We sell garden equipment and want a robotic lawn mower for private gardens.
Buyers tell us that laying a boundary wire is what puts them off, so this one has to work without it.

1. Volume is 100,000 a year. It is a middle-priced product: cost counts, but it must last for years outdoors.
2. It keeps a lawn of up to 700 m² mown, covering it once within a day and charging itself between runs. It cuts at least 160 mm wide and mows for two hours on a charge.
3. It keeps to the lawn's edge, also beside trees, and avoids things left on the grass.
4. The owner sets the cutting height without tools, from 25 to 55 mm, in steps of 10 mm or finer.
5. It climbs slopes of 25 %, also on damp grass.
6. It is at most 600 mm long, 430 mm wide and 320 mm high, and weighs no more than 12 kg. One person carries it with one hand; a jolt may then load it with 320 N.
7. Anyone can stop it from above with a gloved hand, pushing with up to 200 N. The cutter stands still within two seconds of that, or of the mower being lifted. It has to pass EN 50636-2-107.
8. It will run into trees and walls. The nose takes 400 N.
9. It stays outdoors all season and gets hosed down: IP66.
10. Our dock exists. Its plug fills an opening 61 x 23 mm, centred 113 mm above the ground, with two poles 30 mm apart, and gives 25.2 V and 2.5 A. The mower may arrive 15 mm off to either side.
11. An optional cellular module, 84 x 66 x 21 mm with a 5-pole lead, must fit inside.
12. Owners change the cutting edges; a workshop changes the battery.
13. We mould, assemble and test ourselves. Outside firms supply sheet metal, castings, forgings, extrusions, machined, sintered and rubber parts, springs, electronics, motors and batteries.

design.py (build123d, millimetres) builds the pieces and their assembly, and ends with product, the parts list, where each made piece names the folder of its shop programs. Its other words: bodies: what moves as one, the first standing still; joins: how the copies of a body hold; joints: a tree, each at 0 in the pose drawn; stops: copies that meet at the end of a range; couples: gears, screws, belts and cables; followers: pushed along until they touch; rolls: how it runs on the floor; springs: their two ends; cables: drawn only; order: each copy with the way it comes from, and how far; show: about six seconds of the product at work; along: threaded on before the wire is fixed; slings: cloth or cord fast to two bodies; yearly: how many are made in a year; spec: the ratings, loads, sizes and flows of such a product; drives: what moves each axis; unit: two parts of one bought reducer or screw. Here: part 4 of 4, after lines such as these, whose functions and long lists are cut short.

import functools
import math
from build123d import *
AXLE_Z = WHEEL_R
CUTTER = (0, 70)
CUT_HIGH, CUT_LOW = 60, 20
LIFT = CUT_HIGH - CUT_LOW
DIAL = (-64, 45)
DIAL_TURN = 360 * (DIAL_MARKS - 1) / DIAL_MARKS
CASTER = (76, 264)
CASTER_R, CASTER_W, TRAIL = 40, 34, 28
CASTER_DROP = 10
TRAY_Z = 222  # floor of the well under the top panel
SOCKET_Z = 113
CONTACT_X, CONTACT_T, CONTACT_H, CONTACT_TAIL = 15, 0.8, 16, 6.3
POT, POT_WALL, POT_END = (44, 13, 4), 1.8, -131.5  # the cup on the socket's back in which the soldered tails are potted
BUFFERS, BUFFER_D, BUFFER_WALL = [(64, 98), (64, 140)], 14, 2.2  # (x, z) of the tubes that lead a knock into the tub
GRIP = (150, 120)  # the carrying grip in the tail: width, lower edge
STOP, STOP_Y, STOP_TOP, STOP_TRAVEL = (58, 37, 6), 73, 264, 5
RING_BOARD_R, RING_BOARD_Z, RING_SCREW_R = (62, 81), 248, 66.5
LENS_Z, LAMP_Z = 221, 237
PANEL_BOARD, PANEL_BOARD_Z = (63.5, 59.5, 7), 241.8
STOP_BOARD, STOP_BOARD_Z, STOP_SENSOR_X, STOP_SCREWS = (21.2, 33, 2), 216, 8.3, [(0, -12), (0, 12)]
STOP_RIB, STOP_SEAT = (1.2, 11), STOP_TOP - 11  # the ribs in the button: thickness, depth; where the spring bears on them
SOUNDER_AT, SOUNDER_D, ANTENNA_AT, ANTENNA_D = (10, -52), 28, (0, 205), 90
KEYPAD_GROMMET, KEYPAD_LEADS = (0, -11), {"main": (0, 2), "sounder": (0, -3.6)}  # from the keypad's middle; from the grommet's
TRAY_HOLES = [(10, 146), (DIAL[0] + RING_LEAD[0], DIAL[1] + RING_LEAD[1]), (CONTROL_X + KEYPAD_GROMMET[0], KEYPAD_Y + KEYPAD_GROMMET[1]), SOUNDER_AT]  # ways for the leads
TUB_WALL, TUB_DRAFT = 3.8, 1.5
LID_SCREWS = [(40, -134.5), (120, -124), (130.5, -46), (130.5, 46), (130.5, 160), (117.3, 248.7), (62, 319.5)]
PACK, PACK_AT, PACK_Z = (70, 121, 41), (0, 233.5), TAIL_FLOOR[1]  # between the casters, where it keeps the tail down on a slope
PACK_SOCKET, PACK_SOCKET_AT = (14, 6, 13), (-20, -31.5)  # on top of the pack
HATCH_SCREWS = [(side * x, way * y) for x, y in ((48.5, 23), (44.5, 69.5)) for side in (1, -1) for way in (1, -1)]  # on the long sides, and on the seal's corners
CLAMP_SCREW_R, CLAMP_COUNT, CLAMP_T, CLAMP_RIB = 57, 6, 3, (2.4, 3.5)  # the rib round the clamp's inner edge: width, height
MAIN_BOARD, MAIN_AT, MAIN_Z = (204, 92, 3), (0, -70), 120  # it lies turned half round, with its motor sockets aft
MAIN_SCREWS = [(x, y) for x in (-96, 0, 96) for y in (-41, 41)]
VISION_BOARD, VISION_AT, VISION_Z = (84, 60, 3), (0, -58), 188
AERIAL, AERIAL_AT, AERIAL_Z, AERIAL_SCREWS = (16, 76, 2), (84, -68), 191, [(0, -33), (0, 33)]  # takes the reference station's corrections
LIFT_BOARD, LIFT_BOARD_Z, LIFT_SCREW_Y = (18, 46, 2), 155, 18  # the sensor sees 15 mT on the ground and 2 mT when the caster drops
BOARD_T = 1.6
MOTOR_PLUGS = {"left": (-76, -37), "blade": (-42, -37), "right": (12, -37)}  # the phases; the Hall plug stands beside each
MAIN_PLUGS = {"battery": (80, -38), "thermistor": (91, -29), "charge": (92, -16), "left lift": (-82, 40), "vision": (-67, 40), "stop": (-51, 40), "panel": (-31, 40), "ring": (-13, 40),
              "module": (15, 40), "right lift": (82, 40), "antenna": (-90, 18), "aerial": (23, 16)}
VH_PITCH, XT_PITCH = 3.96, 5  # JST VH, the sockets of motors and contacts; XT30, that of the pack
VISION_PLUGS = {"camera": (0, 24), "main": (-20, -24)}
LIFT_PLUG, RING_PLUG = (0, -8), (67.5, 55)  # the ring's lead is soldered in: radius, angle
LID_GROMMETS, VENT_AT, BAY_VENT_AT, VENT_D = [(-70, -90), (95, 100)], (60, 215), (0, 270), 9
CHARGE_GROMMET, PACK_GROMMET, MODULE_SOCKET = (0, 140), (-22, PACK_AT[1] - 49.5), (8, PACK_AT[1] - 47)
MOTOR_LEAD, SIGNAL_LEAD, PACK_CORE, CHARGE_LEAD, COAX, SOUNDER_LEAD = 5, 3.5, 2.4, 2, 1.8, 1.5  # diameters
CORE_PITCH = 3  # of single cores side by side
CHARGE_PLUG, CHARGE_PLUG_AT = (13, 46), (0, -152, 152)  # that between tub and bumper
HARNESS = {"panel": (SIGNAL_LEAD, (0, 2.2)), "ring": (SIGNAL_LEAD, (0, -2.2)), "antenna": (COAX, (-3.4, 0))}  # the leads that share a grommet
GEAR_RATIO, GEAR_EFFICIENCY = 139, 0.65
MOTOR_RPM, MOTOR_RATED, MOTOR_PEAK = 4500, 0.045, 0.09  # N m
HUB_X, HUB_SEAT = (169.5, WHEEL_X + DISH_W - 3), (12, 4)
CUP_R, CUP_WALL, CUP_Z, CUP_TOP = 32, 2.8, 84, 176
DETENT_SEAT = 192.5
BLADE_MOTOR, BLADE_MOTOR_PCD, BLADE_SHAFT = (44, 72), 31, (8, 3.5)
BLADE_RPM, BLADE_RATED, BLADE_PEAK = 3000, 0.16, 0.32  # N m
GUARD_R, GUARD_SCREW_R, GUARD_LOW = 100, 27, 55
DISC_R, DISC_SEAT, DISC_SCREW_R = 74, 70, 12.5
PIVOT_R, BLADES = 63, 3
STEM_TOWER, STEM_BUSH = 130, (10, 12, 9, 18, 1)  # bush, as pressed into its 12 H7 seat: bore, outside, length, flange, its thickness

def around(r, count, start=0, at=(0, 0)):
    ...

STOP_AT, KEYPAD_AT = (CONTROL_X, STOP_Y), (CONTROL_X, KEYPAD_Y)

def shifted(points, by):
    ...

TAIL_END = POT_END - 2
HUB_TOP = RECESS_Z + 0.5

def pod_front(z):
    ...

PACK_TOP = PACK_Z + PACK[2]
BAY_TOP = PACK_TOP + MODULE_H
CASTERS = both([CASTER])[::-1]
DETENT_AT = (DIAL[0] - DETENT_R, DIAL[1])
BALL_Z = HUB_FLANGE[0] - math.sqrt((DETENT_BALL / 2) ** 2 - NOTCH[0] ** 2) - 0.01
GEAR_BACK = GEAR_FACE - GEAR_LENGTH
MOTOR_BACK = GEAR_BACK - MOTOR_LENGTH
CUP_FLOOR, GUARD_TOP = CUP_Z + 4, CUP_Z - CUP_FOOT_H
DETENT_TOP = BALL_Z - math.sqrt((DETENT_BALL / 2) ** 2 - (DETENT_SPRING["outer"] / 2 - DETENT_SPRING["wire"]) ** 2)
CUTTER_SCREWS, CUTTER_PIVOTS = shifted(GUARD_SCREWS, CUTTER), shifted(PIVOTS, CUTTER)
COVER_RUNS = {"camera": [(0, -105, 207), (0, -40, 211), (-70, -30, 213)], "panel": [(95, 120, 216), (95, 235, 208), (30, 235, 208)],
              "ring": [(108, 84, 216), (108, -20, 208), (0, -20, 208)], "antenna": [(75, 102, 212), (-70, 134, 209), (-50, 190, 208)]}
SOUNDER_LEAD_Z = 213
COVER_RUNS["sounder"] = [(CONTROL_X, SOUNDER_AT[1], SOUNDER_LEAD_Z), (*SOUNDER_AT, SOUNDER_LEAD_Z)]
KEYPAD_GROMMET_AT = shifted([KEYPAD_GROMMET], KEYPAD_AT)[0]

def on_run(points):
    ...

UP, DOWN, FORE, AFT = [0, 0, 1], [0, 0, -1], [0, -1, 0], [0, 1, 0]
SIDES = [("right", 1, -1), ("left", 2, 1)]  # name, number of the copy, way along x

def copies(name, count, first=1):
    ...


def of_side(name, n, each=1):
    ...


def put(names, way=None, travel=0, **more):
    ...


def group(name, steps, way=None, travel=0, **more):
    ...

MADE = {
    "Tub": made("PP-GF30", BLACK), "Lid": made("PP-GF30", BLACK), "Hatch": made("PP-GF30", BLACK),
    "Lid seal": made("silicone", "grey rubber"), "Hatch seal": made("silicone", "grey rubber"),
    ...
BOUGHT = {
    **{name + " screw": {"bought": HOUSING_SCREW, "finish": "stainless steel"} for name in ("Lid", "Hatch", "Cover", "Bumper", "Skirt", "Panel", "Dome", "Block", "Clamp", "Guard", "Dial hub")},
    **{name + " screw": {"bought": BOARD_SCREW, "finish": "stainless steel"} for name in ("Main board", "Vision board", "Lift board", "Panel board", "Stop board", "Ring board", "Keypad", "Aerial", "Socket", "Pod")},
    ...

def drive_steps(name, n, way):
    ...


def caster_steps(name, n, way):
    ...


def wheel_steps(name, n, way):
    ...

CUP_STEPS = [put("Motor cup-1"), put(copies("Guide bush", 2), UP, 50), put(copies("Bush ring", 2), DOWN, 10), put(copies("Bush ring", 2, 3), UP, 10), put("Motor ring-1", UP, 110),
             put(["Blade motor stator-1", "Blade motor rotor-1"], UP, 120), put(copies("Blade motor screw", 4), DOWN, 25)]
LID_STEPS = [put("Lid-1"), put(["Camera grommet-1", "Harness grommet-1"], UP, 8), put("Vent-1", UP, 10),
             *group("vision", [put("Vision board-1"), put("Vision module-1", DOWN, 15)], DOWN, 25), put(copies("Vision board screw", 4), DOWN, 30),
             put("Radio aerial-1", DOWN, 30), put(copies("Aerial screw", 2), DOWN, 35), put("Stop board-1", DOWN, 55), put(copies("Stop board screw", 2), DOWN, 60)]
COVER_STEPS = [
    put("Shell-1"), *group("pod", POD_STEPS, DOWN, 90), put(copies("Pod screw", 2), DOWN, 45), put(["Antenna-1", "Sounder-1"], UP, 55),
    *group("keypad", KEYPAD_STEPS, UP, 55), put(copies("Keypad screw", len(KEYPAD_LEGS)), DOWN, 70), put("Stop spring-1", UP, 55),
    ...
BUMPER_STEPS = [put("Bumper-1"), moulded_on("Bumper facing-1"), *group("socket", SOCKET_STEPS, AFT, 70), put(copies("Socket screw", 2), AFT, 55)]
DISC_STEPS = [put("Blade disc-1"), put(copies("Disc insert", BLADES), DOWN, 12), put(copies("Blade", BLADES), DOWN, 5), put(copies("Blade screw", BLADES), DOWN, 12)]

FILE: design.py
ORDER = [
    put("Tub-1"), put(copies("Guide rod", 2), UP, 80), put(copies("Stem bush", 2), DOWN, 30), put(copies("Stem bush", 2, 3), UP, 50),
    put(["Battery grommet-1", "Module socket-1", "Vent-2"], UP, 20), put("Charge grommet-1", FORE, 10),
    *(step for side in SIDES for step in caster_steps(*side) + drive_steps(*side)),
    put("Boot-1", UP, 90), put("Boot clamp-1", UP, 85), put(copies("Clamp screw", CLAMP_COUNT), UP, 90), put("Height cam-1", UP, 90), put("Cam ring-1", UP, 25),
    *group("cup", CUP_STEPS, UP, 150), put("Boot band-1", DOWN, 30),
    put("Main board-1", UP, 100), put(copies("Main board screw", len(MAIN_SCREWS)), UP, 100), put(copies("Lift board", 2), UP, 30), put(copies("Lift board screw", 4), UP, 30),
    put("Lid seal-1", UP, 55), *group("lid", LID_STEPS, UP, 55), put(copies("Lid screw", 2 * len(LID_SCREWS)), UP, 70),
    put("Detent spring-1", UP, 25), put("Detent ball-1", UP, 15), put("Dial hub-1", UP, 25), put("Dial hub screw-1", UP, 75),
    put([f"{name} plug-1" for name in ("Lead", "Camera", "Ring", "Antenna", "Sounder")], UP, 20), put("Charge plug-1", FORE, 20),
    *group("cover", COVER_STEPS, UP, 125), put(copies("Cover screw", 6), DOWN, 235), put("Dial-1", UP, 40),
    *group("bumper", BUMPER_STEPS, FORE, 90), put(copies("Bumper screw", 4), DOWN, 130), put("Skirt-1", DOWN, 190), put(copies("Skirt screw", 3), DOWN, 60),
    *group("pack", [put("Battery-1"), put(copies("Battery pad", 2), DOWN, 5)], DOWN, 165),
    *group("hatch", [put("Hatch-1"), put("Hatch seal-1", UP, 6)], DOWN, 110), put(copies("Hatch screw", len(HATCH_SCREWS)), DOWN, 115),
    put("Guard-1", DOWN, 35), put(copies("Guard screw", 4), DOWN, 40), put("Disc hub-1", DOWN, 30), put("Hub screw-1", DOWN, 30),
    *group("disc", DISC_STEPS, DOWN, 25), put(copies("Disc screw", 3), DOWN, 25),
    *(step for side in SIDES for step in wheel_steps(*side))]

BODIES = {
    "frame": ["Tub-1"],
    **{f"{name} wheel": [*(f"{part}-{n}" for part in ("Wheel", "Tread", "Wheel back", "Wheel cap", "Wheel hub", "Wheel shaft", "Shaft washer", "Shaft screw", "Gearbox output")),
                         *of_side("Wheel screw", n, 3), *of_side("Bearing inner ring", n, 2)] for name, n, _ in SIDES},
    **{f"{name} rotor": [f"Wheel motor rotor-{n}"] for name, n, _ in SIDES},
    **{f"{name} caster": [f"{part}-{n}" for part in ("Caster fork", "Caster stem", "Caster pin", "Pin clip", "Stem clip", "Lift magnet")] for name, n, _ in SIDES},
    **{f"{name} caster wheel": [f"Caster wheel-{n}"] for name, n, _ in SIDES},
    "dial": ["Dial-1", "Dial hub-1", "Dial hub screw-1", "Height cam-1"], "detent": ["Detent ball-1"], "stop": ["Stop button-1", *copies("Stop magnet", 2)],
    "cutter": ["Motor cup-1", "Blade motor stator-1", "Guard-1", "Motor ring-1", "Boot-1", "Boot band-1", *copies("Guide bush", 2), *copies("Bush ring", 4), *copies("Blade motor screw", 4), *copies("Guard screw", 4)],
    "disc": ["Blade motor rotor-1", "Disc hub-1", "Hub screw-1", "Blade disc-1", *copies("Disc screw", 3), *copies("Disc insert", BLADES), *copies("Blade screw", BLADES)],
    **{f"blade {k}": [f"Blade-{k}"] for k in range(1, BLADES + 1)}}


def joint(name, kind, on, at, axis, moves=None, **more):
    return {"name": name, "type": kind, "on": on, "moves": moves or name, "at": list(at), "axis": axis, **more}


JOINTS = [
    *(joint(f"{name} wheel", "hinge", "frame", (way * HUB_X[0], 0, AXLE_Z), [1, 0, 0]) for name, _, way in SIDES),
    *(joint(f"{name} rotor", "hinge", "frame", (way * GEAR_BACK, 0, AXLE_Z), [1, 0, 0]) for name, _, way in SIDES),
    *(joint(f"{name} caster", "turn-slide", "frame", (*CASTERS[n - 1], STEM_TOWER), UP, range=[-CASTER_DROP, 0], lifted=True, holds_by="load") for name, n, _ in SIDES),
    *(joint(f"{name} caster wheel", "hinge", f"{name} caster", (way * CASTER[0], CASTER[1] + TRAIL, CASTER_R), [1, 0, 0]) for name, _, way in SIDES),
    joint("dial", "hinge", "frame", (*DIAL, HUB_TOP), UP, range=[0, DIAL_TURN], holds_by=["Detent ball-1", "Dial hub-1"]),
    joint("detent", "slide", "frame", (*DETENT_AT, BALL_Z), UP, range=[-1, 0]),
    joint("height", "slide", "frame", (*CUTTER, CUP_TOP), UP, "cutter", range=[-LIFT, 0]),
    joint("disc", "hinge", "cutter", (*CUTTER, DISC_SEAT), UP),
    *(joint(f"blade {k + 1}", "hinge", "disc", (*at, CUT_HIGH), UP) for k, at in enumerate(CUTTER_PIVOTS)),
    joint("stop", "slide", "frame", (*STOP_AT, STOP_TOP), UP, range=[-STOP_TRAVEL, 0])]

LOCKED = [("Hub screw-1", "Blade motor rotor-1"), *zip(copies("Blade screw", BLADES), copies("Disc insert", BLADES)), *((c, "Disc hub-1") for c in copies("Disc screw", 3)),
          *((c, "Blade motor stator-1") for c in copies("Blade motor screw", 4)),
          *((c, f"{nut}-{n}") for _, n, _ in SIDES for screw, each, nut in (("Shaft screw", 1, "Wheel shaft"), ("Wheel screw", 3, "Wheel hub"), ("Gearbox screw", 4, "Gearbox"))
            for c in of_side(screw, n, each))]
JOINS = [
    ["Bumper facing-1", "Bumper-1", "overmould"], *(["Socket-1", c, "overmould"] for c in copies("Contact", 2)),
    *([c, "Socket-1", "glue"] for c in copies("Socket potting", 2)),
    ["Keypad floor-1", "Keypad-1", "weld"], ["Key mat-1", "Keypad-1", "glue"], ["Keypad vent-1", "Keypad floor-1", "glue"], ["Scale ring-1", "Dome-1", "glue"], ["Dial-1", "Dial hub-1", "snap"],
    *([c, "Camera pod-1", "glue"] for c in ("Camera-1", "Lamp strip-1")), ["Camera window-1", "Camera-1", "glue"], ["Antenna-1", "Shell-1", "glue"], ["Sounder-1", "Shell-1", "glue"],
    ["Vent-1", "Lid-1", "weld"], ["Vent-2", "Tub-1", "weld"], ["Module socket-1", "Tub-1", "press"], ["Vision module-1", "Vision board-1", "solder"],
    ["Boot-1", "Motor cup-1", "press"], ["Boot band-1", "Boot-1", "clamp"],
    *([f"{name} grommet-1", wall, "press"] for name, wall in (("Camera", "Lid-1"), ("Harness", "Lid-1"), ("Battery", "Tub-1"), ("Charge", "Tub-1"), ("Keypad", "Keypad floor-1"))),
    *([c, "Stop button-1", "glue"] for c in copies("Stop magnet", 2)),
    *([c, f"Guide bush-{k % 2 + 1}", "snap"] for k, c in enumerate(copies("Bush ring", 4))),
    *([c, "Tub-1", "press"] for c in ["Guide rod-2", *copies("Stem bush", 4)]),  # light fits that only locate: the lid keeps the rod in, fork and clip the bushes
    *([c, "Tub-1", "press"] for c in copies("Stem cap", 2)), *([c, "Battery-1", "glue"] for c in copies("Battery pad", 2)),
    *([c, "Blade disc-1", "press"] for c in copies("Disc insert", BLADES)),  # knurled, and melted in hot
    *([screw, nut, "glue"] for screw, nut in LOCKED),  # a dry locking patch on each thread, which a driver undoes
    *(join for _, n, _ in SIDES for join in (
        [f"Tread-{n}", f"Wheel-{n}", "overmould"], [f"Wheel back-{n}", f"Wheel-{n}", "weld"], [f"Wheel cap-{n}", f"Wheel-{n}", "snap"], [f"Lip seal-{n}", f"Axle block-{n}", "press"],
        *([c, f"Wheel shaft-{n}", "press"] for c in of_side("Bearing inner ring", n, 2)),
        [f"Caster fork-{n}", f"Caster stem-{n}", "overmould"], [f"Lift magnet-{n}", f"Caster stem-{n}", "glue"]))]


BEND = 3.6  # a lead's bends, in diameters


def lead(d, finish, *points):
    """A cable that runs straight between places on the frame, or (body, place), and bends round each of them."""
    bodies, spots = zip(*((p[0], Vector(p[1])) if isinstance(p[0], str) else ("frame", Vector(p)) for p in points))
    ways = [(b - a).normalized() for a, b in zip(spots, spots[1:])]
    through = [(bodies[0], spots[0], ways[0])]
    for body, corner, before, after in zip(bodies[1:], spots[1:], ways, ways[1:]):
        half = math.radians(before.get_angle(after)) / 2
        reach, sag = BEND * d * math.tan(half), BEND * d * (1 / math.cos(half) - 1)
        middle = [(body, corner + (after - before).normalized() * sag, (after + before).normalized())] * (half > math.pi / 8)
        through += [(body, corner - before * reach, before), *middle, (body, corner + after * reach, after)]
    return {"d": d, "finish": finish, "through": [[body, list(spot), list(way)] for body, spot, way in [*through, (bodies[-1], spots[-1], ways[-1])]]}


def plugged(name, d, finish, *points):
    """A lead to the cover, in two lengths that meet in its plug."""
    split, plug = 1 + min(points.index(p) for p in COVER_RUNS[name][:2]), tuple(on_run(COVER_RUNS[name]).position)
    return [lead(d, finish, *points[:split], plug), lead(d, finish, plug, *points[split:])]


def upright(at, *heights):
    return [(*at[:2], z) for z in heights]


def to_main(at, z, socket=6, aside=0):
    """The end of a lead that comes straight down from height z into a socket of the main board, or into a pin so far from its middle."""
    return upright((MAIN_AT[0] - at[0] + aside, MAIN_AT[1] - at[1]), z, MAIN_Z + BOARD_T + socket)


def from_vision(name, z=168):
    """The start of a lead that hangs from a socket of the vision board."""
    x, y = VISION_PLUGS[name]
    return upright((VISION_AT[0] + x, VISION_AT[1] - y), VISION_Z - BOARD_T - 5, z)


def to_tub(name, high, socket=6):
    """A lead from the cover: back along its loop, down through the grommet that three leads share, and forward to the main board."""
    at = shifted([HARNESS[name][1]], LID_GROMMETS[1])[0]
    return [*COVER_RUNS[name][::-1], *upright(at, COVER_RUNS[name][0][2], high), (at[0], -55, high), *to_main(MAIN_PLUGS[name], high, socket)]


def pack_core(k):
    """From the pack's socket, round a loop that lets the pack be drawn out and unplugged, and forward to the main board."""
    (x, y), (socket_x, socket_y), z = PACK_GROMMET, shifted([PACK_SOCKET_AT], PACK_AT)[0], k * CORE_PITCH
    low = PACK_TOP + PACK_SOCKET[2] / 2 + z
    loop = [(socket_x + PACK_SOCKET[0] / 2, socket_y, low), (28, socket_y, low), (28, y, low), *upright((x + z, y), low, 184 + z)]
    end = to_main(MAIN_PLUGS["thermistor"], 165 + z, 7) if k < 0 else to_main(MAIN_PLUGS["battery"], 165 + z, 11, (k - 0.5) * XT_PITCH)
    return [*loop, (-98, 140, 178 + z), (-98, -5, 170 + z), *end]


def charge_leads(way, finish):
    """From a contact's tail to the plug, and from there round a loop into the tub: the bumper is plugged while it is held 200 off."""
    (_, y, z), x, level = CHARGE_PLUG_AT, CHARGE_GROMMET[0] + way * CORE_PITCH / 2, CHARGE_GROMMET[1]
    z, over, turn = z + way * (CHARGE_LEAD + 0.1) / 2, SOCKET_Z + 16.5 - way * CORE_PITCH / 2, POT_END + 6
    tail = [(way * CONTACT_X, TAIL_END, SOCKET_Z), *upright((way * CONTACT_X, turn), SOCKET_Z, over), (-44 - way, -134, over), (-44 - way, y, z), (0, y, z)]
    loop = [(0, y, z), (46 + way, y, z), (46 + way, -166 + way, level), (x, -166 + way, level), (x, -104 + way, level)]
    return [lead(CHARGE_LEAD, finish, *tail), lead(CHARGE_LEAD, finish, *loop, *to_main(MAIN_PLUGS["charge"], 150, 11, way * VH_PITCH / 2))]


def wheel_lead(name, way, z=154):
    return [(way * MOTOR_BACK, 0, AXLE_Z - 8), *upright((way * 22, 4), AXLE_Z - 8, z), *to_main(MOTOR_PLUGS[name], z, 11)]


def lift_lead(name, n, way):
    start = upright(shifted([LIFT_PLUG], CASTERS[n - 1])[0], LIFT_BOARD_Z + BOARD_T + 6, 180)
    return [*start, (way * 106, 170, 186), (way * 107, -80, 186), *to_main(MAIN_PLUGS[name + " lift"], 168)]


def from_keypad(name, z):
    """The start of a lead that hangs from the panel board through the keypad's grommet."""
    return upright(shifted([KEYPAD_LEADS[name]], KEYPAD_GROMMET_AT)[0], PANEL_BOARD_Z - 6, z)


RING_SOCKET = (*around(RING_PLUG[0] - 2, 1, RING_PLUG[1], DIAL)[0], RING_BOARD_Z + BOARD_T + 2.2)
BLADE_MOTOR_TOP = CUP_FLOOR + BLADE_MOTOR[1]

# Electrics
# Pack: 21.6 V (25.2 V full), in two 1.5 mm2 cores to an XT30 socket and a 15 A fuse; a third lead holds the thermistor's two cores. 2.5 A on average and 11 A at most, measured at a shunt.
# Charge: the dock gives 2.5 A up to 25.2 V, through the contacts, a 5 A fuse, a transistor and a diode. The controller opens the transistor when the current has fallen
#   to 0.2 A, and keeps it open below 5 and above 45 C.
# Logic: the middle key or the dock switches on the 5 V, 3 A step-down converter, and the controller holds it on until it is switched off; then the pack gives under 0.1 mA.
#   3.3 V, 1 A from its regulator. Leads that leave the tub get their 5 V through a resettable fuse.
# Drives: a 16 A relay feeds the three drivers (8 A each, six inputs, a current output for each phase, by which the controller limits the torque).
#   When it drops, it puts them on a 2.4 ohm resistor, which brakes all motors through the drivers' diodes: under 5 A, and two seconds for the disc.
# Wheel motors: 1.2 A rated and 2.4 A peak; phases and Hall sensors share one 8-core lead. They hold on a slope by their shorted windings.
# Blade motor: 2.7 A rated and 5.4 A peak; one 8-core lead with a loop for the height travel, whose plugs fit neither wheel's sockets.
# Stop button: its two magnets hold two Hall switches of the stop board closed, on a 4-core lead inside the tub. Pressing it, a lost magnet or any parted core opens
#   a channel; each channel alone drops the relay and switches the drivers off. The controller keeps it so until the keys release it.
# Lift: a Hall switch over each caster stem, on a 3-core lead. A lifted nose, tilt and knocks: the inertial sensor, and the wheels' currents, which fall
#   when they leave the ground and rise when the bumper leans on something.
# Camera: 4-core USB lead to the vision board, which has a 4-core lead to the main board. Antenna: coaxial lead to the satellite receiver, which gets its corrections
#   from the 868 MHz radio and its aerial, or from the cellular module on its 5-core lead.
# Display, keys and the sounder's amplifier: panel board, on the 7-core panel lead. Light ring: 5 V, 0.2 A, switched by a transistor of the main board.
CABLES = [
    *(lead(PACK_CORE, colour + " rubber", *pack_core(k)) for k, colour in ((1, "red"), (0, "black"), (-1, "white"))),
    *charge_leads(1, "red rubber"), *charge_leads(-1, "black rubber"),
    *(lead(MOTOR_LEAD, "black rubber", *wheel_lead(name, way)) for name, _, way in SIDES),
    lead(MOTOR_LEAD, "black rubber", *(("cutter", at) for at in upright((0, CUTTER[1] - 12), BLADE_MOTOR_TOP, CUP_TOP + 10)), (82, 45, 180), (78, -12, 172), *to_main(MOTOR_PLUGS["blade"], 168, 11)),
    *(lead(SIGNAL_LEAD, "grey rubber", *lift_lead(*side)) for side in SIDES),
    *plugged("camera", SIGNAL_LEAD, "black rubber", (0, pod_front(LENS_Z) + 12, LENS_Z), (0, -126, LENS_Z), (0, -114, 207), *COVER_RUNS["camera"],
             *upright(LID_GROMMETS[0], 216, 168), *from_vision("camera")[::-1]),
    lead(SIGNAL_LEAD, "grey rubber", *from_vision("main"), (-25, -68, 158), (50, -62, 152), *to_main(MAIN_PLUGS["vision"], 146)),
    lead(SIGNAL_LEAD, "grey rubber", *upright(STOP_AT, STOP_BOARD_Z - BOARD_T - 5, 187), (66, -70, 186), *to_main(MAIN_PLUGS["stop"], 176)),
    lead(SIGNAL_LEAD, "grey rubber", *upright(MODULE_SOCKET, BAY_TOP + TUB_WALL + 4, 189.5), (-92, 140, 187), (-92, -5, 180), (-88, -100, 158), *to_main(MAIN_PLUGS["module"], 152)),
    lead(COAX, "black rubber", *upright(AERIAL_AT, AERIAL_Z - BOARD_T, 142), *to_main(MAIN_PLUGS["aerial"], 142, 2)),
    *plugged("panel", SIGNAL_LEAD, "grey rubber", *from_keypad("main", 208), (36, 30, 208), *to_tub("panel", 160)),
    *plugged("antenna", COAX, "black rubber", (0, ANTENNA_AT[1] - 25, TRAY_Z + 6), *upright(shifted([(-3, 1)], TRAY_HOLES[0])[0], TRAY_Z + 8, 208), *to_tub("antenna", 151, 2)),
    *plugged("ring", SIGNAL_LEAD, "grey rubber", RING_SOCKET, *upright(TRAY_HOLES[1], RING_SOCKET[2], 208), *to_tub("ring", 172)),
    *plugged("sounder", SOUNDER_LEAD, "red rubber", *from_keypad("sounder", SOUNDER_LEAD_Z), *COVER_RUNS["sounder"], (*SOUNDER_AT, TRAY_Z))]
WHEEL_SPEED, WHEEL_PEAK = MOTOR_RPM * 6 / GEAR_RATIO, round(MOTOR_PEAK * GEAR_RATIO * GEAR_EFFICIENCY, 1)

product = {
    "name": "Robotic lawn mower",
    "yearly": 100000,
    "pieces": {**{name: {"folder": name.lower().replace(" ", "_"), **piece} for name, piece in MADE.items()}, **BOUGHT},
    "bodies": BODIES, "joints": JOINTS, "joins": JOINS, "order": ORDER, "cables": CABLES,
    "stops": [*({"joint": "dial", "at": at, "between": ["Dial hub-1", "Lid-1"]} for at in (0, DIAL_TURN)),
              {"joint": "stop", "at": 0, "between": ["Stop button-1", "Top panel-1"]}, {"joint": "stop", "at": -STOP_TRAVEL, "between": ["Stop button-1", "Shell-1"]},
              *(stop for name, n, _ in SIDES for stop in ({"joint": f"{name} caster.slide", "at": 0, "between": [f"Caster fork-{n}", f"Stem bush-{n}"]},
                                                         {"joint": f"{name} caster.slide", "at": -CASTER_DROP, "between": [f"Stem clip-{n}", f"Stem bush-{n + 2}"]}))],
    "couples": [{"follows": f"{name} rotor", "drive": f"{name} wheel", "ratio": GEAR_RATIO, "between": [f"Wheel motor rotor-{n}", f"Gearbox output-{n}"], "unit": True} for name, n, _ in SIDES],
    "followers": [{"joint": "height", "between": ["Motor cup-1", "Height cam-1"], "toward": -1}, {"joint": "detent", "between": ["Detent ball-1", "Dial hub-1"], "toward": 1}],
    "slings": [["Boot-1", "frame", "cutter"]],  # a rubber bellows
    "springs": [{"copy": "Stop spring-1", "from": ["frame", [*STOP_AT, TRAY_Z]], "to": ["stop", [*STOP_AT, STOP_SEAT]]},
                {"copy": "Detent spring-1", "from": ["frame", [*DETENT_AT, DETENT_SEAT]], "to": ["detent", [*DETENT_AT, DETENT_TOP]]}],
    "rolls": {"along": FORE, "wheels": [*([f"{name} wheel", f"Tread-{n}"] for name, n, _ in SIDES), *([f"{name} caster wheel", f"Caster wheel-{n}"] for name, n, _ in SIDES)]},
    "drives": [*({"joint": f"{name} wheel", "by": [f"Wheel motor stator-{n}", f"Wheel motor rotor-{n}"], "rated": round(MOTOR_RATED * GEAR_RATIO * GEAR_EFFICIENCY, 1),
                  "peak": WHEEL_PEAK, "speed": round(WHEEL_SPEED)} for name, n, _ in SIDES),
               {"joint": "disc", "by": ["Blade motor stator-1", "Blade motor rotor-1"], "rated": BLADE_RATED, "peak": BLADE_PEAK, "speed": BLADE_RPM * 6}],
    "show": [{"move": {"dial": 216}, "seconds": 1.5}, {"light": True, "seconds": 0.3},
             {"move": {"roll": 700, "disc": -3600}, "seconds": 2.5, "steady": True},
             {"move": {"right caster.turn": 180, "left caster.turn": 180, "roll": 500, "disc": -5040}, "seconds": 1.2},
             {"move": {"stop": -STOP_TRAVEL}, "seconds": 0.3}, {"move": {"stop": 0, "dial": 0}, "seconds": 1}],
    "spec": {"size": [385, 545, 285], "grams": 10900, "volts": 21.6, "watts": 55, "ip": 66, "run_hours": 2,
             "loads": [*({"joint": f"{name} wheel", "newton_metres": WHEEL_PEAK} for name, _, _ in SIDES), {"joint": "dial", "newton_metres": 2.5},
                       {"on": "Stop button-1", "newtons": 200, "way": DOWN, "at": [*STOP_AT, STOP_TOP]},
                       {"on": "Bumper-1", "newtons": 400, "way": AFT, "at": [BUFFERS[0][0], -177, SOCKET_Z]},
                       {"on": "Guard-1", "newtons": 132, "way": AFT, "at": [0, CUTTER[1] - GUARD_R, GUARD_TOP - 10]},  # the wheels' greatest push
                       *({"on": "Skirt-1", "newtons": load, "way": way, "at": [0, 352, GRIP[1]]} for load, way in ((107, UP), (320, AFT)))]}}  # lifted, and jolted as it hangs by its grip
